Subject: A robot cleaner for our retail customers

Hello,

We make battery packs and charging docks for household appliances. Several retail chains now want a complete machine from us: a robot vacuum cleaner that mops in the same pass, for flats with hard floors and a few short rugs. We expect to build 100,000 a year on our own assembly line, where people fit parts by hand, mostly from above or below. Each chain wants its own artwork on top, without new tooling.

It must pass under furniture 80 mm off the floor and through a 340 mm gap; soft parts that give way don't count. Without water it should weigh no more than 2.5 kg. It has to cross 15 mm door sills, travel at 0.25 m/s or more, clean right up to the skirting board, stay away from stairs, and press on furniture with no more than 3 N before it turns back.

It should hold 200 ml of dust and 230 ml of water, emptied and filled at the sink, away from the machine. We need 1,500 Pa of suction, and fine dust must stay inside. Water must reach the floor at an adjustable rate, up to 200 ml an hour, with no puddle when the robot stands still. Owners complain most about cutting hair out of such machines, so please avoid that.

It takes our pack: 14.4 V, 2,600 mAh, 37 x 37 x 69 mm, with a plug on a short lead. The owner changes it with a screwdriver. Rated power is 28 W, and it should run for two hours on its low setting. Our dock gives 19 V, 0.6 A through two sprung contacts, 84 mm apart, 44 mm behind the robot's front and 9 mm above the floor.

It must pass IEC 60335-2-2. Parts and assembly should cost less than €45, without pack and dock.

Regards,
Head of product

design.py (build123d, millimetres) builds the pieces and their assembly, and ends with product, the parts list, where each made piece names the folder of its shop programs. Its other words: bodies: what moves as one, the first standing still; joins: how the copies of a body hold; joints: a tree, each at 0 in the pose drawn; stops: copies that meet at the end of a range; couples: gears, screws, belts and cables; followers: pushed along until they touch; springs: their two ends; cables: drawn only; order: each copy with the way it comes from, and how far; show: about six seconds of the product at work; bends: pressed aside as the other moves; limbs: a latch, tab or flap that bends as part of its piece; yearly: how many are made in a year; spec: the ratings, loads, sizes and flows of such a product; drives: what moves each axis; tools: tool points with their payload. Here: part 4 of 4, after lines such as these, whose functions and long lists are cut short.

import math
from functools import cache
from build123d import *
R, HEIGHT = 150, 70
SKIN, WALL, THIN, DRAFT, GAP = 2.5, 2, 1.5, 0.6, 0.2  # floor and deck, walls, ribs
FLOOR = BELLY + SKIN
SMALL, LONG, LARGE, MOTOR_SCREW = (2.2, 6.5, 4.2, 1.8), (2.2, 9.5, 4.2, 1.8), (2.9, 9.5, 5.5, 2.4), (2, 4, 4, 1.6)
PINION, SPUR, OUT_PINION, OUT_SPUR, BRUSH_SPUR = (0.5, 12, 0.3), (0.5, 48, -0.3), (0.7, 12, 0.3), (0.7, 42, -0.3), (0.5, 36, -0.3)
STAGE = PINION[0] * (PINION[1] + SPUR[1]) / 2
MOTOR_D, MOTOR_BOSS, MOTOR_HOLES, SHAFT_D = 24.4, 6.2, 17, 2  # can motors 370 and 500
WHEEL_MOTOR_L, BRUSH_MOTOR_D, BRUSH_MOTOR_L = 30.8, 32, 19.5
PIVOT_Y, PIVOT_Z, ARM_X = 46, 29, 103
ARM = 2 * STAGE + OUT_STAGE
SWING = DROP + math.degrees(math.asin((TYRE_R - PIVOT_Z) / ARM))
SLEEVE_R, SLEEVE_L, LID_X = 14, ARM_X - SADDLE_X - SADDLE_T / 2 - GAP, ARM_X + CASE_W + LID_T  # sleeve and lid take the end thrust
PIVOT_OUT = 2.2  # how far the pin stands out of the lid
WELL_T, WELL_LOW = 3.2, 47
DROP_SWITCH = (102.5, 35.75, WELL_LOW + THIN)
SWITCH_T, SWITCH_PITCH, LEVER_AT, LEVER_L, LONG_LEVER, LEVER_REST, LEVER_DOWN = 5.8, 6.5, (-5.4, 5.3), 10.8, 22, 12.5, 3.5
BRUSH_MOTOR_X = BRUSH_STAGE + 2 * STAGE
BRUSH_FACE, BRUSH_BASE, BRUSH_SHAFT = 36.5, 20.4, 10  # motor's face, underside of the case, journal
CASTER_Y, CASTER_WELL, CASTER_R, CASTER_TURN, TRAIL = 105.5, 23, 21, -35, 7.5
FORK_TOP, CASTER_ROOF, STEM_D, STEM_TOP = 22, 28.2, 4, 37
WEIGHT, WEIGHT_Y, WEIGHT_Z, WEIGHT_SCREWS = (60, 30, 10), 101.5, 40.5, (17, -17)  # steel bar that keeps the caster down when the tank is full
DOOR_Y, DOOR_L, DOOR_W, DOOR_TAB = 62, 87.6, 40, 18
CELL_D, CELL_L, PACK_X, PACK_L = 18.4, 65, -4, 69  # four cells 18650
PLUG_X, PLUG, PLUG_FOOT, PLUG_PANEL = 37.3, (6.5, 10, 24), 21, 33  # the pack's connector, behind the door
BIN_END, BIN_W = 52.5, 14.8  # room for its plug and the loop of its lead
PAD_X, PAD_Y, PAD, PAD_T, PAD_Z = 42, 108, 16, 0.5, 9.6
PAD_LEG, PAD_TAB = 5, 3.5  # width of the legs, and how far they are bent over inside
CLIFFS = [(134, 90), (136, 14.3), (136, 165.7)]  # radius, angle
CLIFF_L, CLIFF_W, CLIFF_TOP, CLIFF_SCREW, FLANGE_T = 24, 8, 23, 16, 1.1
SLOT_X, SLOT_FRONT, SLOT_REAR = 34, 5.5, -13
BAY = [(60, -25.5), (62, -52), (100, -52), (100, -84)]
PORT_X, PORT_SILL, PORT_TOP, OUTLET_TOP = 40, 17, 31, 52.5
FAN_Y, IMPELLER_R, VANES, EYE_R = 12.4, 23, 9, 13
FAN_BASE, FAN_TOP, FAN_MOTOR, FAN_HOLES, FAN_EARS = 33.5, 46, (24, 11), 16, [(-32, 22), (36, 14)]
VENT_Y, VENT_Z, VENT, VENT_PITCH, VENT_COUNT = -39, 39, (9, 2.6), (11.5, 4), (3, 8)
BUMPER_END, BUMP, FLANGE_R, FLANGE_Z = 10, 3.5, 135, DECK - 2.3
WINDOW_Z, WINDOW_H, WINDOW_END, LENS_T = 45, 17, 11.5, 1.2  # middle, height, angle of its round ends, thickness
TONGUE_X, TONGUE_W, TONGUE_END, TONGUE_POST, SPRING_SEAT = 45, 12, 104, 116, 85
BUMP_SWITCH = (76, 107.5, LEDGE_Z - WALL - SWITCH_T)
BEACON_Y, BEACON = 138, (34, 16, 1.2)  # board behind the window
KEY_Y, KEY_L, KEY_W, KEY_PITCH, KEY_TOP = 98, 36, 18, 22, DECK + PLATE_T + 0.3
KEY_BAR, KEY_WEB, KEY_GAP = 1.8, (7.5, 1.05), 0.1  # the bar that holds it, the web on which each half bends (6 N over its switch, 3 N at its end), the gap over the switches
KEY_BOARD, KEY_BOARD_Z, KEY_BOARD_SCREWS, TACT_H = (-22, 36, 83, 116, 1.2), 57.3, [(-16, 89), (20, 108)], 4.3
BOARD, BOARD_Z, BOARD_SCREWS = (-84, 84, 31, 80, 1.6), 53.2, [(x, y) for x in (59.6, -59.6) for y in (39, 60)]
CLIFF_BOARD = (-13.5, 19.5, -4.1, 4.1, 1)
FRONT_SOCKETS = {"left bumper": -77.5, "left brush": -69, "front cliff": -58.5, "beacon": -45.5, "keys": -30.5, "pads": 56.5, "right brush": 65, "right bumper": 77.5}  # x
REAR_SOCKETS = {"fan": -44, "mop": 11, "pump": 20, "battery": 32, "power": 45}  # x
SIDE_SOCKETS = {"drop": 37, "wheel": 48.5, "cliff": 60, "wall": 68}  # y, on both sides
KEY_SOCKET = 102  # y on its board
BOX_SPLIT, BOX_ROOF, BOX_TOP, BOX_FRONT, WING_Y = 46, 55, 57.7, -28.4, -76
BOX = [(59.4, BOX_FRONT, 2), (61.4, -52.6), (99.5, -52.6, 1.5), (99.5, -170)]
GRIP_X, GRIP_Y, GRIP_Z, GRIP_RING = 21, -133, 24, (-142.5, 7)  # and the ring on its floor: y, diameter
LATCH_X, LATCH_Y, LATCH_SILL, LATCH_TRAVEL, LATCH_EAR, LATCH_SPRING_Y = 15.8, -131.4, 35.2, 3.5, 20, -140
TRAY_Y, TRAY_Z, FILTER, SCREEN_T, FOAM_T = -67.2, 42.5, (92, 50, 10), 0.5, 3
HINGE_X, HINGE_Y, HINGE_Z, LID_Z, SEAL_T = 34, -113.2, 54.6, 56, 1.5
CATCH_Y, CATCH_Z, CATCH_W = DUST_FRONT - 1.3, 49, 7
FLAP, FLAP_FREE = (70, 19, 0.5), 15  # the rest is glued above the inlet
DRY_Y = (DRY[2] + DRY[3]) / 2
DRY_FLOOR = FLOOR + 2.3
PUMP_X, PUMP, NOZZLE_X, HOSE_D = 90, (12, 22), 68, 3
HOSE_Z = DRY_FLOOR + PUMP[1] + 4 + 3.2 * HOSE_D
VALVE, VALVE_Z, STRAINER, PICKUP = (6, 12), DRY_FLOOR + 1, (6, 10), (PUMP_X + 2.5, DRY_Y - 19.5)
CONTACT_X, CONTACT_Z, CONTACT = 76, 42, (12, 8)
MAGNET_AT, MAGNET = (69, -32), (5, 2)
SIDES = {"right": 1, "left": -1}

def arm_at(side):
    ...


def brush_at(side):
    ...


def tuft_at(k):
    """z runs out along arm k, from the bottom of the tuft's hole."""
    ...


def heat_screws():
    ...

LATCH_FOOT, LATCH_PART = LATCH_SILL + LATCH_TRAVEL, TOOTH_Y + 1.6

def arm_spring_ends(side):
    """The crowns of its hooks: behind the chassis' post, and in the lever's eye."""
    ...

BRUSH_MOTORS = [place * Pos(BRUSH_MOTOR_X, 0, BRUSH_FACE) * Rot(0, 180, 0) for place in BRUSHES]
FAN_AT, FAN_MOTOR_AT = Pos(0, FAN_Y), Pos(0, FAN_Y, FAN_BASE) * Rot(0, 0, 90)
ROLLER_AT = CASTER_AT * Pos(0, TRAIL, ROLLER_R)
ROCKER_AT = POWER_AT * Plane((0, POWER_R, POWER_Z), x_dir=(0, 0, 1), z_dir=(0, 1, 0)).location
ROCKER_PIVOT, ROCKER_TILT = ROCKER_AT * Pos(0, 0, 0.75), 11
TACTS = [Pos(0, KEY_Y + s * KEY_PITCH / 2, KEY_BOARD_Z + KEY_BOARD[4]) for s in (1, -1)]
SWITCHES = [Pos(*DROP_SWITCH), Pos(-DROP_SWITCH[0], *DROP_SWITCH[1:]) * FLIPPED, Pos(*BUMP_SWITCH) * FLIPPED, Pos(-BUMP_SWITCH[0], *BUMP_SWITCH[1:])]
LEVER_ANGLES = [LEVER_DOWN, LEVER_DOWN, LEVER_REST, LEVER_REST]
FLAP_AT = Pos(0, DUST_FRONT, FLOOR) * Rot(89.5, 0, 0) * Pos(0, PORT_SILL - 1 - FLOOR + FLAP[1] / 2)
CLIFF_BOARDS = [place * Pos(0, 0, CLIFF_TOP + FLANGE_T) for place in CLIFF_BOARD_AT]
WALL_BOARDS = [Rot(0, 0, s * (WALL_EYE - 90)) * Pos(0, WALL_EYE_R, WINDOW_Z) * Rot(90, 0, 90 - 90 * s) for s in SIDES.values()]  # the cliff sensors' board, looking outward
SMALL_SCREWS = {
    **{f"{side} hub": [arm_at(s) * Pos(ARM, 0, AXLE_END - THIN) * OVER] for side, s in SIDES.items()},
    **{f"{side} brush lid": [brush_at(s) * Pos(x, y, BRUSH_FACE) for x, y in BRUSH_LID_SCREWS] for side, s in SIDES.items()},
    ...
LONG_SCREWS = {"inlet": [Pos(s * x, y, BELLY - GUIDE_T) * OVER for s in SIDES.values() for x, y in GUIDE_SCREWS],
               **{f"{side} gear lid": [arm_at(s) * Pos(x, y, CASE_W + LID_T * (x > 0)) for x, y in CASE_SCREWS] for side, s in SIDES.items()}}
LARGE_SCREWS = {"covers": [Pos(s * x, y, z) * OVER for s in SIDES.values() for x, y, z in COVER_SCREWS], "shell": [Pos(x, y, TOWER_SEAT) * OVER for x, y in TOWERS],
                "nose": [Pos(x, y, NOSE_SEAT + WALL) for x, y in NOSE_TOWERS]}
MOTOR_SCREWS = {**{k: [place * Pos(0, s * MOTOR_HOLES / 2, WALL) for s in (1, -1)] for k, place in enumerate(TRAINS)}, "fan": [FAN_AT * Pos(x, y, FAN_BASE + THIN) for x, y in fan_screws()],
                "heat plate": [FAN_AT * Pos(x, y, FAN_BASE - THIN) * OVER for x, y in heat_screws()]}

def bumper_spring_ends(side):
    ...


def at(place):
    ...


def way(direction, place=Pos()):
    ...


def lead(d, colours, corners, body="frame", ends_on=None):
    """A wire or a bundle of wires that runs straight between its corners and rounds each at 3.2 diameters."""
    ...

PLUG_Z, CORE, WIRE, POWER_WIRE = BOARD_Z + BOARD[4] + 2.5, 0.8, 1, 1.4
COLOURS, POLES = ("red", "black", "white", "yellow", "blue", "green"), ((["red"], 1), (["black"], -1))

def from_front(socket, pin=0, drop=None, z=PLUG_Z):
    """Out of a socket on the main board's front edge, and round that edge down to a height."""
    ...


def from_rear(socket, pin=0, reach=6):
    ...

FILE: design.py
def side_leads(name, s):
    edge, wheel, cliff, under = BOARD[1] - 1, SIDE_SOCKETS["wheel"], CLIFF_BOARDS[1] * Pos(0, 0, CLIFF_BOARD[4]), WELL_LOW + THIN + 1.7
    mirrored = lambda corners: [(s * x, y, z) for x, y, z in corners]
    to_motor = lambda y, end: mirrored([(edge, y, PLUG_Z), (edge + 8, y, PLUG_Z), (edge + 8, y, under), (61, y, under), (61, end.Y, end.Z), end])  # the loop gives as the arm swings
    leads = lead(CORE, COLOURS[:4], to_motor(wheel, (arm_at(1) * Pos(-6.5, 6.5, -WHEEL_MOTOR_L - 2.2)).position), ends_on=f"{name} suspension")
    x, y, z = cliff.position
    leads += lead(CORE, COLOURS[:4], mirrored([(edge, SIDE_SOCKETS["cliff"], PLUG_Z - 1), (92, SIDE_SOCKETS["cliff"], PLUG_Z - 1), (104, 62.5, 52), (122, 62.5, 44), (x - 2, y + 8, 41), (x, y, 36), (x, y, z)]))
    socket = [(WALL_BOARDS[0] * Pos(0, 0, z)).position for z in (10, CLIFF_BOARD[4])]
    leads += lead(CORE, COLOURS[:4], mirrored([(edge, SIDE_SOCKETS["wall"], PLUG_Z - 1), (91, SIDE_SOCKETS["wall"], PLUG_Z - 1), (99, 65.5, PLUG_Z - 1), (111, 65.5, 54), *socket]), ends_on="bumper")
    for colour, pole in POLES:
        leads += lead(WIRE, colour, to_motor(wheel + 3 * pole, (arm_at(1) * Pos(-9 * pole, 0, -WHEEL_MOTOR_L - 3)).position), ends_on=f"{name} suspension")
        x, y, z = DROP_SWITCH
        pin, tag = SIDE_SOCKETS["drop"] + pole / 2, x - 2.54 + 2.54 * pole
        leads += lead(CORE, colour, mirrored([(edge, pin, PLUG_Z - 1), (edge + 7, pin, PLUG_Z - 1), (tag, y - 4.4, PLUG_Z + pole), (tag, y - 4.4, z + SWITCH_T / 2)]))
        x, y, z = BUMP_SWITCH
        tag = x + 2.54 + 2.54 * pole
        leads += lead(CORE, colour, from_front(f"{name} bumper", s * pole / 2, z=PLUG_Z - 1) + mirrored([(tag, y - 10, z + SWITCH_T / 2), (tag, y - 4.5, z + SWITCH_T / 2)]))
        tag = (brush_at(1) * Pos(BRUSH_MOTOR_X - 8 * pole, 0, BRUSH_FACE + BRUSH_MOTOR_L + 0.9)).position
        leads += lead(WIRE, colour, from_front(f"{name} brush", s * pole) + mirrored([(tag.X + 2, tag.Y - 6, tag.Z + 0.3), tag]))
    leg, ahead = s * (PAD_X - PAD / 2 + PAD_TAB - 1), BOARD[3] + 5.5
    return leads + lead(WIRE, POLES[s < 0][0], from_front("pads", 2 * s, 38 - s) + [(leg, ahead, 38 - s), (leg, ahead, 18.4), (leg, PAD_Y, 18.4), (leg, PAD_Y, PAD_Z + WALL + PAD_T)])


def rear_leads(colour, pole):
    tag, pin = (ROCKER_AT * Pos(2.5 + 2.5 * pole, 0, -15)).position, CONTACT_X + 2.5 * pole
    wall, back = BAY[1][1], BOX[2][1] - 5.2
    return [*lead(POWER_WIRE, ["red"], from_rear("power", 1.5 * pole, 11) + [(50 + pole, 4, 50 + pole), (71 + pole, -12, tag.Z), (71 + pole, -42.5, tag.Z - 3), (tag.X, -42.5, tag.Z), tag]),
            *lead(WIRE, colour, from_rear("pump", pole) + [(24 + pole, 9, 56.5), (43 + pole, -2, 56), (68 + pole, -16, 52), (68 + pole, -36, 52), (pin, wall + 5.6, 52), (pin, wall + 5.6, CONTACT_Z)]),
            *lead(WIRE, colour, [(pin, back, CONTACT_Z), (pin, DRY_Y - 3, CONTACT_Z), (pin, DRY_Y - 3, 24.5 + pole), (PUMP_X - PUMP[0] / 2 + 0.5, DRY_Y - 2, 24.5 + pole)], "box")]


def pack_lead():
    """75 mm long, so that the pack is lifted out before its plug is pulled; the loop stands in its bin."""
    low, loop, half = FLOOR + 2.5, BIN_END - 3, BIN_W / 2 - 2
    return [(PLUG_X, DOOR_Y, PLUG_FOOT + 0.8), (PLUG_X, DOOR_Y, low), (loop, DOOR_Y + half, low), (loop, DOOR_Y + half, PLUG_PANEL), (loop, DOOR_Y - half, PLUG_PANEL), (loop, DOOR_Y - half, low),
            (PACK_X + PACK_L / 2, DOOR_Y - half, low)]


def hose(start, end):
    """Silicone 3 x 2, from a nozzle of the pump, over the top and down again."""
    return {**lead(HOSE_D, ["white"], [(start, DRY_Y, DRY_FLOOR + PUMP[1] + 3), (start, DRY_Y, HOSE_Z), (*end[:2], HOSE_Z), end], "box")[0], "finish": "clear rubber"}

# MAX1873 charger (0.5 A, 16.8 V), which starts by itself on a flat pack. Pack or dock feed a step-down converter, 5 V 1 A for the pump, and a regulator, 3.3 V 0.5 A for logic and sensors.
# Each wheel motor has a DRV8870 bridge (limited to 0.6 A, which spares the gears) and a pair of wires, its Hall encoder 4 cores. Each brush motor has a MOSFET, a shunt that shows a stall
# and a pair of wires; the pump a MOSFET and a pair through the spring contacts. The fan has its own driver and 4 cores (supply, PWM, speed). Drop and bumper switches (pairs), cliff and wall
# boards (4 cores), mop sensor (3 cores), beacon board and key board (6 cores) go to the controller's inputs.
# Along the main board's front and sides, switches, sensors and keys have JST SH plugs, motors PH and the pads a PH 3-way, so that none fits a neighbour's socket where it would do harm.
# The leads of the upper shell and the bumper have 80 mm more for service, folded and tied; that loop is left out
FRONT_CLIFF_Y, OVER_WEIGHT = CLIFFS[0][0], WEIGHT_Z + WEIGHT[2] + 1.7
cables = [
    *lead(POWER_WIRE, COLOURS[:3], from_rear("battery", reach=14) + [(42, 17, 46.5), (42, 36, 49.8), (PLUG_X, DOOR_Y, 50.2), (PLUG_X, DOOR_Y, PLUG_FOOT + PLUG[2] - 0.5)]),
    *lead(POWER_WIRE, COLOURS[:3], pack_lead()),
    *side_leads("right", 1), *side_leads("left", -1), *[wire for pole in POLES for wire in rear_leads(*pole)],
    *lead(CORE, COLOURS[:4], from_front("front cliff", drop=41, z=PLUG_Z - 1) + [(-34, 85, 41), (-22, 87, 35), (-9, 94, 35), (-9, 118, 35), (0, 124, 35), (0, FRONT_CLIFF_Y, 35), (0, FRONT_CLIFF_Y, CLIFF_TOP + FLANGE_T + CLIFF_BOARD[4])]),
    *lead(CORE, COLOURS, from_front("beacon", z=PLUG_Z - 1) + [(-30, 88, OVER_WEIGHT), (-9, 94, OVER_WEIGHT), (-9, 119, OVER_WEIGHT), (0, 127, WINDOW_Z), (0, BEACON_Y, WINDOW_Z)], ends_on="bumper"),
    *lead(CORE, COLOURS, from_front("keys", z=PLUG_Z - 1) + [(FRONT_SOCKETS["keys"], KEY_SOCKET, KEY_BOARD_Z - 1.4), (KEY_BOARD[0] + 1, KEY_SOCKET, KEY_BOARD_Z - 1.4)]),
    *lead(WIRE, COLOURS[:4], from_rear("fan") + [(REAR_SOCKETS["fan"], 22, FAN_BASE - 8), (-22, FAN_Y, FAN_BASE - 8), (-FAN_MOTOR[0] / 2, FAN_Y, FAN_BASE - 8)]),
    *lead(CORE, COLOURS[:3], from_rear("mop") + [(16, 8, 56.7), (42, -7, 56), (64, -18, 46), (MAGNET_AT[0] - 2, MAGNET_AT[1] + 2, 28), (MAGNET_AT[0] - 2, MAGNET_AT[1] + 2, FLOOR + 3.5)]),
    hose(PUMP_X + 2.5, (*PICKUP, FLOOR + STRAINER[1] + 3)), hose(PUMP_X - 2.5, (NOZZLE_X, DRY_Y, VALVE_Z + VALVE[1] + 3))]


def screws(name, groups, *keys):
    """The names of the screws of some groups."""
    listed = [key for key, places in groups.items() for _ in places]
    return [f"{name}-{k + 1}" for k, key in enumerate(listed) if key in keys]


def small(*keys):
    return screws("Small screw", SMALL_SCREWS, *keys)


def copies(name, *numbers):
    return [f"{name}-{n}" for n in numbers]


def made(name, material, finish, folder=None, **more):
    return {name: {"folder": folder or name.lower().replace(" ", "_"), "material": material, "finish": finish, **more}}


def motor_threads(holes):
    return [{"male": False, "d": 2, "pitch": 0.4, "from": [0, s * holes / 2, 0], "to": [0, s * holes / 2, -3]} for s in (1, -1)]


def hinge(name, on, place, axis=(0, 0, 1), **more):
    return {"name": name, "type": "hinge", "on": on, "moves": name, "at": at(place), "axis": way(axis, place), **more}


def slide(name, on, place, axis, travel, **more):
    return {"name": name, "type": "slide", "on": on, "moves": name, "at": at(place), "axis": way(axis), "range": [0, travel], **more}


def put(names, direction=None, travel=30, place=Pos(), **more):
    step = {"put": [names] if isinstance(names, str) else names, **more}
    return {**step, "from": way(direction, place), "travel": travel} if direction else step


UP, DOWN, AFT = (0, 0, 1), (0, 0, -1), (0, -1, 0)
BLACK, GLOSS, WHITE, POM = "#222325 plastic", "#111214 plastic", "white plastic", "acetal (POM)"
WHEEL_MOTOR = "brushed DC motor 370, 14.4 V, 6000 rpm, 2.5 mN m, stall 1.1 A, with knurled shaft and Hall encoder"
BRUSH_MOTOR = "brushed DC motor 500, 14.4 V, 9000 rpm, 1 mN m, stall 0.3 A, with knurled shaft"
FAN_DRIVE = "brushless fan motor 24 x 11, 14.4 V 18 W, 21000 rpm, with knurled shaft, ball bearings, driver and speed signal"
MICROSWITCH, TACT = "subminiature microswitch with lever, 13 x 6, 3 A", "SMD push button 6 x 6 x 4.3, 1.6 N"
LONG_SWITCH = "subminiature microswitch with long lever, 13 x 6, 3 A"
ROCKER, TAPE_PAIR = "snap-in rocker switch KCD11, 1-pole, 6 A", "hook and loop tape 16 x 44"
LID_OPEN, CATCH_BEND, FLAP_OPEN, BOX_OUT, KEY_STROKE = 100, 7, 60, 150, 0.25
KEY_ROOT = (KEY_BAR + KEY_WEB[0]) / 2
KEY_BEND = math.degrees((KEY_GAP + KEY_STROKE) / (KEY_PITCH / 2 + 1 - KEY_ROOT))  # until the rim of its post has pushed the switch home

bodies, joints, joins, couples, drives, springs, stops, followers, limbs, modules = {"frame": ["Chassis-1"]}, [], [], [], [], [], [], [], [], []
for n, (side, s) in enumerate(SIDES.items(), 1):
    # Wheel module: 12:48, 12:48 and 12:42 give 56 to 1, or 0.3 m/s under load. Speeding up at 0.5 m/s2 with a wet mop asks 0.07 N m of each wheel, a 15 mm step 0.27
    arm, case, wheel = arm_at(s), f"{side.title()} gear case-1", f"{side} wheel"
    pins, held = copies("Gear pin", 2 * n - 1, 2 * n), screws("Motor screw", MOTOR_SCREWS, n - 1)
    lid_screws = screws("Long screw", LONG_SCREWS, f"{side} gear lid")
    bodies |= {f"{side} suspension": [case, f"Gear lid-{n}", f"Pivot pin-{n}", f"Wheel motor-{n}", f"Axle bush-{n}", *pins, *held, *lid_screws],
               wheel: [f"Axle gear-{n}", f"Wheel hub-{n}", f"Tyre-{n}", *small(f"{side} hub")], f"{wheel} final idler": [f"Final idler-{n}"],
               f"{wheel} idler": [f"Idler gear-{n}"], f"{wheel} rotor": [f"Wheel motor rotor-{n}", f"Motor pinion-{n}"]}
    joints += [hinge(f"{side} suspension", "frame", Pos(s * (LID_X + PIVOT_OUT / 2), PIVOT_Y, PIVOT_Z), (-1, 0, 0), range=[0, SWING]),
               *[hinge(name, f"{side} suspension", arm * Pos(x, 0, z), (0, 0, -s)) for name, x, z in
                 ((wheel, ARM, 0), (f"{wheel} final idler", 2 * STAGE, 9), (f"{wheel} idler", STAGE, 6), (f"{wheel} rotor", 0, 0))]]
    couples += [{"follows": f"{wheel} final idler", "drive": wheel, "ratio": -OUT_SPUR[1] / OUT_PINION[1], "between": [f"Final idler-{n}", f"Axle gear-{n}"]},
                {"follows": f"{wheel} idler", "drive": f"{wheel} final idler", "ratio": -SPUR[1] / PINION[1], "between": [f"Idler gear-{n}", f"Final idler-{n}"]},
                {"follows": f"{wheel} rotor", "drive": f"{wheel} idler", "ratio": -SPUR[1] / PINION[1], "between": [f"Motor pinion-{n}", f"Idler gear-{n}"]}]
    drives.append({"joint": wheel, "by": [f"Wheel motor-{n}", f"Wheel motor rotor-{n}"], "rated": 0.1, "peak": 0.5, "speed": 540, "brake": False})
    joins += [[f"Motor pinion-{n}", f"Wheel motor rotor-{n}", "press"], [f"Axle bush-{n}", case, "press"], [f"Tyre-{n}", f"Wheel hub-{n}", "overmould"], [f"Pivot pin-{n}", f"Gear lid-{n}", "press"],
              *[[pin, case, "press"] for pin in pins]]
    anchor, eye = arm_spring_ends(s)
    springs.append({"copy": f"Suspension spring-{n}", "from": ["frame", at(Pos(anchor))], "to": [f"{side} suspension", at(Pos(eye))]})
    stops += [{"joint": f"{side} suspension", "at": angle, "between": [case, "Upper shell-1"]} for angle in (0, SWING)]
    modules += [{"group": f"{side} tyre", "steps": [put(f"Wheel hub-{n}"), put(f"Tyre-{n}", UP, 20, arm)]},
                {"group": f"{side} gear lid", "steps": [put(f"Gear lid-{n}"), put(f"Pivot pin-{n}", UP, 10, arm)]},
                {"group": f"{side} wheel module", "steps": [
                    put(case), put(f"Axle bush-{n}", UP, 24, arm), put(pins, UP, 16, arm), put([f"Wheel motor-{n}", f"Wheel motor rotor-{n}"], DOWN, 40, arm), put(held, UP, 20, arm),
                    *[put(f"{gear}-{n}", UP, 26, arm) for gear in ("Motor pinion", "Idler gear", "Final idler")], put(f"Axle gear-{n}", UP, 34, arm), put(f"@{side} gear lid", UP, 12, arm),
                    put(lid_screws, UP, 14, arm), put(f"@{side} tyre", DOWN, 40, arm), put(small(f"{side} hub"), DOWN, 14, arm)]}]
    # Side brush: 12:48, 12:48 and 12:36 give 48 to 1, or 140 rpm under load
    train, case, brush = BRUSH_MOTORS[n - 1], f"{side.title()} brush case-1", f"{side} brush"
    pins, tufts = copies("Gear pin", 2 * n + 3, 2 * n + 4), copies("Bristle tuft", 3 * n - 2, 3 * n - 1, 3 * n)
    first, second, pinion = f"Idler gear-{n + 2}", f"Idler gear-{n + 4}", f"Motor pinion-{n + 2}"
    bodies |= {brush: [f"Brush gear-{n}", f"Brush hub-{n}", *tufts], f"{brush} second idler": [second], f"{brush} idler": [first], f"{brush} rotor": [f"Brush motor rotor-{n}", pinion]}
    joints += [hinge(name, "frame", train * Pos(x, 0, z), (0, 0, -s)) for name, x, z in
               ((brush, BRUSH_MOTOR_X, 18), (f"{brush} second idler", 2 * STAGE, 9), (f"{brush} idler", STAGE, 6), (f"{brush} rotor", 0, 0))]
    couples += [{"follows": f"{brush} second idler", "drive": brush, "ratio": -BRUSH_SPUR[1] / PINION[1], "between": [second, f"Brush gear-{n}"]},
                {"follows": f"{brush} idler", "drive": f"{brush} second idler", "ratio": -SPUR[1] / PINION[1], "between": [first, second]},
                {"follows": f"{brush} rotor", "drive": f"{brush} idler", "ratio": -SPUR[1] / PINION[1], "between": [pinion, first]}]
    drives.append({"joint": brush, "by": [f"Brush motor-{n}", f"Brush motor rotor-{n}"], "rated": 0.03, "peak": 0.14, "speed": 840, "brake": False})
    joins += [[pinion, f"Brush motor rotor-{n}", "press"], [f"Brush hub-{n}", f"Brush gear-{n}", "press"], [f"Felt washer-{n}", "Chassis-1", "glue"],
              *[[pin, case, "press"] for pin in pins], *[[tuft, f"Brush hub-{n}", "press"] for tuft in tufts]]  # each tuft is anchored by a wire staple
    modules += [{"group": f"{side} brush motor", "steps": [put(f"Brush case lid-{n}"), put([f"Brush motor-{n}", f"Brush motor rotor-{n}"], UP, 12),
                                                           put(screws("Motor screw", MOTOR_SCREWS, n + 1), DOWN, 12), put(pinion, DOWN, 12)]},
                {"group": f"{side} brush drive", "steps": [put(case), put(pins, UP, 16), put(f"Brush gear-{n}", UP, 32), put(second, UP, 16), put(first, UP, 16),
                                                           put(f"@{side} brush motor", UP, 14), put(small(f"{side} brush lid"), UP, 20)]},
                {"group": brush, "steps": [put(f"Brush hub-{n}"), *[put(tuft, UP, 12, brush_at(s) * tuft_at(k)) for k, tuft in enumerate(tufts)]]}]
    springs.append({"copy": f"Bumper spring-{n}", **{end: [body, at(Pos(*spot))] for end, body, spot in zip(("from", "to"), ("frame", "bumper"), bumper_spring_ends(s))}})
    joins += [[f"Charging pad-{n}", "Chassis-1", "stake"], [f"Bumper switch-{n}", "Upper shell-1", "snap"], [f"Key switch-{n}", "Key board-1", "solder"], [f"Hinge pin-{n}", "Box top-1", "snap"],
              [f"Wall board-{n}", "Bumper-1", "glue"]]
    for k, name, lever, pusher in ((n, f"{side} drop switch", f"Switch lever-{n}", f"{side.title()} gear case-1"), (n + 2, f"{side} bumper switch", f"Bumper switch lever-{n}", "Bumper-1")):
        bodies[name] = [lever]
        joints.append(hinge(name, "frame", SWITCHES[k - 1] * Pos(*LEVER_AT, SWITCH_T / 2), DOWN, range=[LEVER_ANGLES[k - 1] - LEVER_REST, LEVER_ANGLES[k - 1] - 2]))
        followers.append({"joint": name, "between": [lever, pusher], "toward": -1})
for n, (name, s) in enumerate((("start", 1), ("dock", -1)), 1):
    bodies[f"{name} button"] = [f"Key switch button-{n}"]
    joints.append(slide(f"{name} button", "frame", TACTS[n - 1] * Pos(0, 0, TACT_H), DOWN, KEY_STROKE))
    followers.append({"joint": f"{name} button", "between": [f"Key switch button-{n}", f"{name} key"], "toward": -1})
    near, far = sorted((KEY_Y + s * KEY_ROOT, KEY_Y + s * KEY_L))
    limbs.append({"name": f"{name} key", "of": "Key-1", "box": [[-KEY_W, near, KEY_BOARD_Z], [KEY_W, far, HEIGHT]], "at": at(Pos(0, KEY_Y + s * KEY_ROOT, KEY_TOP - KEY_WEB[1] / 2)),
                  "axis": way((-s, 0, 0)), "range": [0, KEY_BEND]})

product = {
    "name": "Robot vacuum and mop",
    "yearly": 100000,
    "pieces": {
        **made("Chassis", "PC-ABS V0", BLACK), **made("Upper shell", "PC-ABS V0", GLOSS), **made("Top plate", "PC", "#35383c plastic"), **made("Key", "PC", GLOSS),
        **made("Light pipe", "PC", "clear"), **made("Switch bezel", "PC-ABS V0", BLACK), **made("Battery door", "PC-ABS V0", BLACK),
        **made("Bumper", "PC-ABS V0", GLOSS), **made("Bumper window", "ABS", "#08080a plastic"), **made("Rub strip", "rubber", "black rubber"),
        **made("Right bumper strip", "ABS", BLACK), **made("Left bumper strip", "ABS", BLACK), **made("Bumper spring", "stainless steel 304", "stainless steel"),
        **made("Charging pad", "brass C260", "nickel", set=True), **made("Cliff lens", "PC", GLOSS),
        **made("Main board", "FR4", "green"), **made("Key board", "FR4", "green"), **made("Beacon board", "FR4", "green"), **made("Cliff board", "FR4", "green"),
        **made("Wall board", "FR4", "green", "cliff_board"), **made("Counterweight", "mild steel S235", "zinc steel"), **made("Battery pad", "foam", "dark grey foam"),
        **made("Right mudguard", "ABS", BLACK), **made("Left mudguard", "ABS", BLACK), **made("Exhaust collar", "foam", "dark grey foam"),
        **made("Heat plate", "aluminium 5052-H32", "aluminium",
               threads=[{"male": False, "d": MOTOR_SCREW[0], "pitch": 0.4, "from": [x, y, 0], "to": [x, y, THIN]} for x, y in heat_screws()]),
        **made("Right wheel cover", "ABS", BLACK), **made("Left wheel cover", "ABS", BLACK),
        **made("Right gear case", "ABS", GLOSS), **made("Left gear case", "ABS", GLOSS), **made("Gear lid", "ABS", GLOSS),
        **made("Motor pinion", POM, WHITE), **made("Idler gear", POM, WHITE), **made("Final idler", POM, WHITE), **made("Axle gear", POM, WHITE),
        **made("Wheel hub", "ABS", BLACK), **made("Tyre", "TPE", "#2a2c30 rubber"), **made("Suspension spring", "spring steel", "zinc steel"),
        **made("Right brush case", "ABS", BLACK), **made("Left brush case", "ABS", BLACK), **made("Brush case lid", "ABS", BLACK), **made("Brush gear", POM, WHITE),
        **made("Felt washer", "felt", "dark grey felt"), **made("Brush hub", "TPE", "#2a2c30 rubber"),
        **made("Caster fork", "ABS", BLACK), **made("Caster stem", "cold-heading steel C10C", "zinc steel"),
        **made("White roller half", POM, WHITE, "roller_half"), **made("Black roller half", POM, BLACK, "roller_half"),
        **made("Inlet frame", "ABS", BLACK), **made("Inlet lip", "rubber", "black rubber"), **made("Inlet duct", "ABS", GLOSS),
        **made("Fan scroll", "ABS", BLACK), **made("Fan cover", "ABS", BLACK),
        **made("Intake duct", "ABS", BLACK), **made("Impeller", "PA6-GF30", WHITE), **made("Fan mount", "rubber", "black rubber"), **made("Port gasket", "rubber", "black rubber"),
        **made("Box", "PC", GLOSS), **made("Box top", "PC", GLOSS), **made("Box lid", "PC", GLOSS), **made("Lid seal", "foam", "dark grey foam"),
        **made("Box latch", POM, BLACK), **made("Latch spring", "stainless steel 304", "stainless steel"), **made("Filler cap", "silicone", "grey rubber"),
        **made("Dust flap", "rubber", "black rubber"), **made("Hose grommet", "silicone", "grey rubber"),
        **made("Filter tray", "TPE", "grey rubber"), **made("Coarse screen", "fabric", "white fabric"), **made("Foam filter", "foam", "dark grey foam"),
        **made("Mop plate", "ABS", BLACK), **made("Mop cloth", "fabric", "#a6d2f2 fabric"), **made("Mop binding", "fabric", "#a6d2f2 fabric"),
        "Wheel motor": {"bought": WHEEL_MOTOR, "material": "steel", "finish": "zinc steel", "grams": 53, "threads": motor_threads(MOTOR_HOLES)},
        "Wheel motor rotor": {"bought": WHEEL_MOTOR, "material": "steel", "finish": "steel", "grams": 3.4},
        "Brush motor": {"bought": BRUSH_MOTOR, "material": "steel", "finish": "zinc steel", "grams": 45, "threads": motor_threads(MOTOR_HOLES)},
        "Brush motor rotor": {"bought": BRUSH_MOTOR, "material": "steel", "finish": "steel", "grams": 0.6},
        "Fan motor": {"bought": FAN_DRIVE, "material": "steel", "finish": "zinc steel", "grams": 28, "threads": motor_threads(FAN_HOLES)},
        "Fan motor rotor": {"bought": FAN_DRIVE, "material": "steel", "finish": "steel", "grams": 0.45},
        "Water pump": {"bought": "micro diaphragm pump 12 x 22, 5 V 0.5 W, with check valves", "material": "steel", "finish": "white plastic", "grams": 12},
        "Check valve": {"bought": "spring-loaded check valve 6 x 12 for 2 mm hose, opens at 5 kPa", "material": "PP", "finish": "white plastic", "grams": 0.4},
        "Strainer": {"bought": "suction strainer 6 x 10 for 2 mm hose, 0.15 mm mesh", "material": "PP", "finish": "white plastic", "grams": 0.3},
        "Battery pack": {"bought": "lithium-ion battery pack 14.4 V 2600 mAh, 4 x 18650, with protection board, thermistor and plug", "material": "steel", "finish": "blue plastic", "grams": 195},
        "Battery connector": {"bought": "latching wire-to-wire connector, 3 poles, 3 mm pitch, 5 A, with panel ears", "material": "pa66", "finish": "black plastic", "grams": 2},
        "Microswitch": {"bought": MICROSWITCH, "material": "pbt", "finish": "black plastic", "grams": 0.5},
        "Switch lever": {"bought": MICROSWITCH, "material": "stainless steel 301", "finish": "stainless steel", "grams": 0.1},
        "Bumper switch": {"bought": LONG_SWITCH, "material": "pbt", "finish": "black plastic", "grams": 0.5},
        "Bumper switch lever": {"bought": LONG_SWITCH, "material": "stainless steel 301", "finish": "stainless steel", "grams": 0.2},
        "Key switch": {"bought": TACT, "material": "pa6", "finish": "black plastic", "grams": 0.25},
        "Key switch button": {"bought": TACT, "material": "pom", "finish": "grey plastic", "grams": 0.03},
        "Power switch": {"bought": ROCKER, "material": "pa66", "finish": "black plastic", "grams": 1.4},
        "Power rocker": {"bought": ROCKER, "material": "pa66", "finish": "black plastic", "grams": 0.5},
        "Mop sensor": {"bought": "Hall switch module 3.3 V", "material": "FR4", "finish": "green plastic", "grams": 0.4},
        "Spring contacts": {"bought": "pogo pin connector, 2 poles, 1 A, 2 mm stroke", "material": "pbt", "finish": "black plastic", "grams": 0.8},
        "Box contacts": {"bought": "target connector for pogo pins, 2 poles, 1 A", "material": "pbt", "finish": "black plastic", "grams": 0.7},
        "HEPA filter": {"bought": "pleated HEPA filter 92 x 50 x 10", "material": "PP", "finish": "white plastic", "grams": 9},
        "Bristle tuft": {"bought": "tuft 3.2 x 53 of 0.2 mm nylon bristles", "material": "PA6", "finish": "#e6e2da plastic", "grams": 0.5},
        "Hook tape": {"bought": TAPE_PAIR, "material": "fabric", "finish": "black fabric", "grams": 0.3},
        "Loop tape": {"bought": TAPE_PAIR, "material": "fabric", "finish": "white fabric", "grams": 0.3},
        "Axle bush": {"bought": "sintered bronze bush 8 x 12 x 8", "material": "sintered bronze", "finish": "bronze", "grams": 3.3},
        "Gear pin": {"bought": "ISO2338 2x14"}, "Roller axle": {"bought": "ISO2338 2x28"}, "Hinge pin": {"bought": "ISO2338 2x12"}, "Pivot pin": {"bought": "ISO2338 4x8"},
        "Stem clip": {"bought": "DIN6799 3.2"}, "Mop magnet": {"bought": "MAGNET 5x2"},
        "Fan screw": {"bought": "washer-head screw for plastics 2.2 x 6.5", "material": "steel", "finish": "zinc steel", "grams": 0.5,
                      "threads": [{"male": True, "d": SMALL[0], "pitch": -0.8, "from": [0, 0, 0], "to": [0, 0, -SMALL[1]]}]},
        "Small screw": {"bought": "TAPPING 2.2x6.5"}, "Long screw": {"bought": "TAPPING 2.2x9.5"}, "Large screw": {"bought": "TAPPING 2.9x9.5"}, "Counterweight screw": {"bought": "TAPPING 2.9x19"},
        "Motor screw": {"bought": "ISO7045 M2x4"}},  # bought with a locking patch, which the standard's name doesn't say
    "bodies": {
        **bodies,
        "fan": ["Impeller-1", "Fan motor rotor-1"],
        "caster": ["Caster fork-1", "Caster stem-1", "Stem clip-1", "Roller axle-1"], "roller": ["White roller half-1", "Black roller half-1"],
        "bumper": ["Bumper-1", "Bumper window-1", "Rub strip-1", "Right bumper strip-1", "Left bumper strip-1", "Beacon board-1", *copies("Wall board", 1, 2), *small("strips")],
        "box": ["Box-1", "Box top-1", "Dust flap-1", "Hose grommet-1", "Hinge pin-1", "Hinge pin-2", "Filler cap-1", "Filter tray-1", "Coarse screen-1", "HEPA filter-1", "Foam filter-1", "Water pump-1",
                "Check valve-1", "Strainer-1", "Box contacts-1", "Mop plate-1", "Mop magnet-1", "Mop cloth-1", "Mop binding-1", *copies("Hook tape", 1, 2, 3), *copies("Loop tape", 1, 2, 3)],
        "latch": ["Box latch-1"], "lid": ["Box lid-1", "Lid seal-1"], "power": ["Power rocker-1"]},
    "joins": [
        *joins,
        ["Top plate-1", "Upper shell-1", "glue"], ["Bumper window-1", "Bumper-1", "glue"], ["Rub strip-1", "Bumper-1", "glue"],  # double-sided tape, which peels off for service
        ["Switch bezel-1", "Upper shell-1", "weld"], ["White roller half-1", "Black roller half-1", "weld"], ["Fan cover-1", "Fan scroll-1", "weld"], ["Intake duct-1", "Fan cover-1", "weld"],
        ["Box top-1", "Box-1", "weld"],  # all five are ultrasonic welds, drawn as welded: the moulds add the ridge or shear lip that melts
        ["Power switch-1", "Switch bezel-1", "snap"], ["Battery connector-1", "Chassis-1", "snap"], ["Beacon board-1", "Bumper-1", "glue"],
        ["Caster stem-1", "Caster fork-1", "press"], ["Roller axle-1", "Caster fork-1", "snap"], ["Stem clip-1", "Caster stem-1", "snap"],
        ["Impeller-1", "Fan motor rotor-1", "press"], ["Port gasket-1", "Inlet duct-1", "glue"], ["Inlet lip-1", "Inlet frame-1", "glue"],
        ["Mop sensor-1", "Chassis-1", "glue"], ["Spring contacts-1", "Chassis-1", "glue"], ["Battery pad-1", "Chassis-1", "glue"], ["Exhaust collar-1", "Fan scroll-1", "glue"],
        ["Check valve-1", "Box-1", "press"], ["Strainer-1", "Box-1", "press"],
        ["Lid seal-1", "Box lid-1", "glue"], ["Dust flap-1", "Box-1", "glue"], ["Water pump-1", "Box-1", "glue"], ["Box contacts-1", "Box-1", "glue"],
        ["Filler cap-1", "Box top-1", "press"], ["Filter tray-1", "Box-1", "press"], ["HEPA filter-1", "Filter tray-1", "press"], ["Foam filter-1", "Filter tray-1", "press"],
        ["Mop plate-1", "Box-1", "snap"], ["Mop magnet-1", "Mop plate-1", "glue"], ["Mop binding-1", "Mop cloth-1", "sew"],
        *[[f"Hook tape-{n}", "Mop plate-1", "glue"] for n in (1, 2, 3)],
        *[[f"Loop tape-{n}", "Mop cloth-1", "sew"] for n in (1, 2, 3)]],
    "joints": [
        *joints,
        hinge("fan", "frame", FAN_MOTOR_AT, DOWN), hinge("caster", "frame", Pos(0, CASTER_Y, CASTER_ROOF + 4)), hinge("roller", "caster", ROLLER_AT, (-1, 0, 0)),
        slide("bumper", "frame", Pos(0, TONGUE_POST, FLANGE_Z), AFT, BUMP),  # a hit on the flank swings it about the far post instead, which trips the near switch at 1.4 of the 1.7 degrees that are free
        slide("latch", "box", Pos(0, LATCH_SPRING_Y, BOX_SPLIT), DOWN, LATCH_TRAVEL),
        slide("box", "frame", Pos(0, TRAY_Y, PORT_TOP), AFT, BOX_OUT, comes_out=True, after={"latch": LATCH_TRAVEL}),
        hinge("lid", "box", Pos(0, HINGE_Y, HINGE_Z), (1, 0, 0), range=[0, LID_OPEN], after={"latch": LATCH_TRAVEL, "box": BOX_OUT, "catch": CATCH_BEND}, holds_by=["Box lid-1", "Box top-1"],
              lifted=True),
        hinge("power", "frame", ROCKER_PIVOT, (0, 1, 0), range=[0, 2 * ROCKER_TILT], holds_by=["Power rocker-1", "Power switch-1"])],
    "limbs": [
        *limbs,
        {"name": "catch", "of": "Box lid-1", "box": [[-CATCH_W, CATCH_Y - 2, CATCH_Z - 3], [CATCH_W, CATCH_Y + 3, LID_Z - 0.1]], "at": at(Pos(0, CATCH_Y - 0.6, LID_Z)),
         "axis": way((-1, 0, 0)), "range": [0, CATCH_BEND]},
        {"name": "flap", "of": "Dust flap-1", "box": [[-FLAP[0], -FLAP[1], -1], [FLAP[0], FLAP_FREE - FLAP[1] / 2, 1]], "at": at(FLAP_AT * Pos(0, FLAP_FREE - FLAP[1] / 2, FLAP[2] / 2)),
         "axis": way((-1, 0, 0)), "range": [0, FLAP_OPEN]}],
    "stops": [*stops, {"joint": "bumper", "at": 0, "between": ["Bumper-1", "Upper shell-1"]}, {"joint": "bumper", "at": BUMP, "between": ["Bumper-1", "Upper shell-1"]},
              {"joint": "latch", "at": 0, "between": ["Box latch-1", "Box top-1"]}, {"joint": "latch", "at": LATCH_TRAVEL, "between": ["Box latch-1", "Box-1"]}],
    "bends": [["Port gasket-1", "Box-1"], ["Port gasket-1", "Box top-1"]],
    "couples": couples,
    "followers": followers,
    "drives": [*drives, {"joint": "fan", "by": ["Fan motor-1", "Fan motor rotor-1"], "rated": 0.0055, "peak": 0.012, "speed": 126000, "brake": False}],
    "tools": [{"on": "Box-1", "at": at(Pos(0, -95, 28)), "payload_kg": 0.33}],  # 230 ml of water and 200 ml of dust
    "springs": [*springs, {"copy": "Latch spring-1", "from": ["box", at(Pos(0, LATCH_SPRING_Y, GRIP_Z + WALL))], "to": ["latch", at(Pos(0, LATCH_SPRING_Y, LATCH_FOOT))]}],
    "cables": cables,
    "order": [
        put("Chassis-1"), put(copies("Charging pad", 1, 2), DOWN, 12), put(copies("Cliff lens", *range(1, 7)), UP, 60), put(copies("Cliff board", 1, 2, 3), UP, 60), put(small("cliff sensors"), UP, 60),
        {"group": "roller", "steps": [put("Black roller half-1"), put("White roller half-1", UP, 12, ROLLER_AT * Rot(75, 0, 0)), put("Roller axle-1", (1, 0, 0), 30, ROLLER_AT)]},
        {"group": "caster", "steps": [put("Caster fork-1"), put("Caster stem-1", DOWN, 40), put("@roller", DOWN, 20)]},
        put("@caster", DOWN, 40), put("Stem clip-1", (-1, 0, 0), 8), put("Battery pad-1", DOWN, 45),
        put("Battery connector-1", DOWN, 45), put("Mop sensor-1", UP, 60), put("Spring contacts-1", UP, 30), put("Inlet duct-1", UP, 60),
        {"group": "inlet", "steps": [put("Inlet frame-1"), put("Inlet lip-1", (0, 1, 0), 8)]}, put("@inlet", DOWN, 20), put(screws("Long screw", LONG_SCREWS, "inlet"), DOWN, 16),
        *modules,
        put("@right wheel module", DOWN, 70), put("@left wheel module", DOWN, 70),
        *[put(f"{side.title()} wheel cover-1", DOWN, 60) for side in SIDES], put(screws("Large screw", LARGE_SCREWS, "covers"), DOWN, 20),
        *[put(f"{side.title()} mudguard-1", UP, 45) for side in SIDES], put(small("mudguards"), UP, 20),
        put(copies("Microswitch", 1) + copies("Switch lever", 1), UP, 20), put(copies("Microswitch", 2) + copies("Switch lever", 2), UP, 20), put(copies("Suspension spring", 1, 2), UP, 20),
        put("@right brush drive", UP, 60), put("@left brush drive", UP, 60), put(small("brush drives"), UP, 50), put(copies("Felt washer", 1, 2), DOWN, 14),
        put("Counterweight-1", UP, 30), put(copies("Counterweight screw", 1, 2), UP, 30),
        {"group": "fan", "steps": [put("Fan scroll-1"), put("Heat plate-1", UP, 16), put(screws("Motor screw", MOTOR_SCREWS, "heat plate"), DOWN, 10),
                                   put(["Fan motor-1", "Fan motor rotor-1"], DOWN, 14), put(screws("Motor screw", MOTOR_SCREWS, "fan"), UP, 16),
                                   put("Impeller-1", UP, 14), put("Fan cover-1", UP, 6), put("Intake duct-1", UP, 6), put("Exhaust collar-1", (-1, 0, 0), 12)]},
        put(copies("Fan mount", 1, 2), UP, 40), put("@fan", UP, 50), put(copies("Fan mount", 3, 4), UP, 40), put(copies("Fan screw", 1, 2), UP, 40), put("Port gasket-1", AFT, 80),
        put("Main board-1", UP, 20), put(small("main board"), UP, 20),
        {"group": "lid", "steps": [put("Box lid-1"), put("Lid seal-1", DOWN, 14), put("Hinge pin-1", (1, 0, 0), 14), put("Hinge pin-2", (-1, 0, 0), 14)]},
        {"group": "box", "steps": [put("Box-1"), put("Water pump-1", UP, 40), put(["Check valve-1", "Strainer-1"], UP, 40), put("Box contacts-1", UP, 12), put("Latch spring-1", UP, 24),
                                   put("Box latch-1", UP, 20), put("Dust flap-1", UP, 32), put("Hose grommet-1", UP, 8), put("Box top-1", UP, 20), put("Filler cap-1", UP, 8),
                                   put("Filter tray-1", UP, 30), put("Coarse screen-1", UP, 30), put("Foam filter-1", UP, 30),
                                   put("HEPA filter-1", UP, 30), put("@lid", UP, 14)]},
        put("@box", AFT, BOX_OUT),  # on the line it goes in after the shell, with its latch pressed
        {"group": "key board", "steps": [put("Key board-1"), *[put([f"Key switch-{n}", f"Key switch button-{n}"], UP, 6) for n in (1, 2)]]},
        {"group": "shell", "steps": [put("Upper shell-1"), put("Switch bezel-1", DOWN, 34), put(["Power switch-1", "Power rocker-1"], UP, 28, ROCKER_AT),
                                     put("@key board", DOWN, 46), put(small("key board"), DOWN, 46), *[put([f"Bumper switch-{n}", f"Bumper switch lever-{n}"], DOWN, 46) for n in (1, 2)]]},
        put("@shell", UP, 50), put(screws("Large screw", LARGE_SCREWS, "shell"), DOWN, 50), put(screws("Large screw", LARGE_SCREWS, "nose"), UP, 45), put(["Key-1", "Light pipe-1"], UP, 12),
        {"group": "bumper", "steps": [put("Bumper-1"), put("Bumper window-1", (0, 1, 0), 30), put("Rub strip-1", (0, 1, 0), 30), put(["Beacon board-1", *copies("Wall board", 1, 2)], DOWN, 36)]},
        {"put": ["@bumper"], "path": [way((0, 0, 4.5)), way((0, 150, 4.5))]}, put(copies("Bumper spring", 1, 2), UP, 12),
        *[put(f"{side.title()} bumper strip-1", DOWN, 20) for side in SIDES], put(small("strips"), DOWN, 20), put("Top plate-1", UP, 10),
        put("Battery pack-1", DOWN, 45),
        put("Battery door-1", path=[way((2.3, 0, -0.2)), way((2.3, 0, -14))], turn={"at": at(Pos(-DOOR_L / 2, DOOR_Y, FLOOR)), "axis": way((0, 1, 0)), "angle": 10}), put(small("door"), DOWN, 16),
        {"group": "cloth", "steps": [put("Mop cloth-1"), put("Mop binding-1", DOWN, 4), *[put([f"Loop tape-{n}", f"Hook tape-{n}"], UP, 4) for n in (1, 2, 3)]]},
        {"group": "mop", "steps": [put("Mop plate-1"), put("Mop magnet-1", UP, 6), put("@cloth", DOWN, 6)]},
        put("@mop", DOWN, 40), put("@right brush", DOWN, 20), put("@left brush", DOWN, 20)],
    "show": [{"move": {"start key": KEY_BEND}, "seconds": 0.3},
             {"move": {"start key": 0, "flap": FLAP_OPEN, "right suspension": SWING, "left suspension": SWING}, "seconds": 0.8},
             {"move": {"right wheel": 540, "left wheel": 540, "right brush": 720, "left brush": 720, "fan": 3600, "roller": 1700, "caster": 215}, "seconds": 2, "steady": True},
             {"move": {"bumper": BUMP}, "seconds": 0.3},
             {"move": {"bumper": 0, "right wheel": 810, "left wheel": 270, "right brush": 1080, "left brush": 1080, "fan": 5400, "roller": 2700, "caster": 305}, "seconds": 1.2, "steady": True},
             {"move": {"right suspension": 0, "left suspension": 0, "flap": 0, "latch": LATCH_TRAVEL}, "seconds": 0.6},
             {"move": {"box": 90}, "seconds": 1}],
    "spec": {"size": [300, 302, None], "grams": 2200, "volts": 14.4, "watts": 28, "run_hours": 2, "flows": [  # floor to filter, and filter to the vents
        {"of": "air", "in": at(Pos(0, SLOT_REAR / 2, FLOOR + 2)), "out": at(Pos(0, TRAY_Y, PORT_SILL + 5)), "open": {"flap": FLAP_OPEN}, "bore": 10},
        {"of": "air", "in": at(Pos(0, TRAY_Y, OUTLET_TOP - 1)), "out": at(Pos(-139, VENT_Y, VENT_Z)), "bore": 4}]},
}
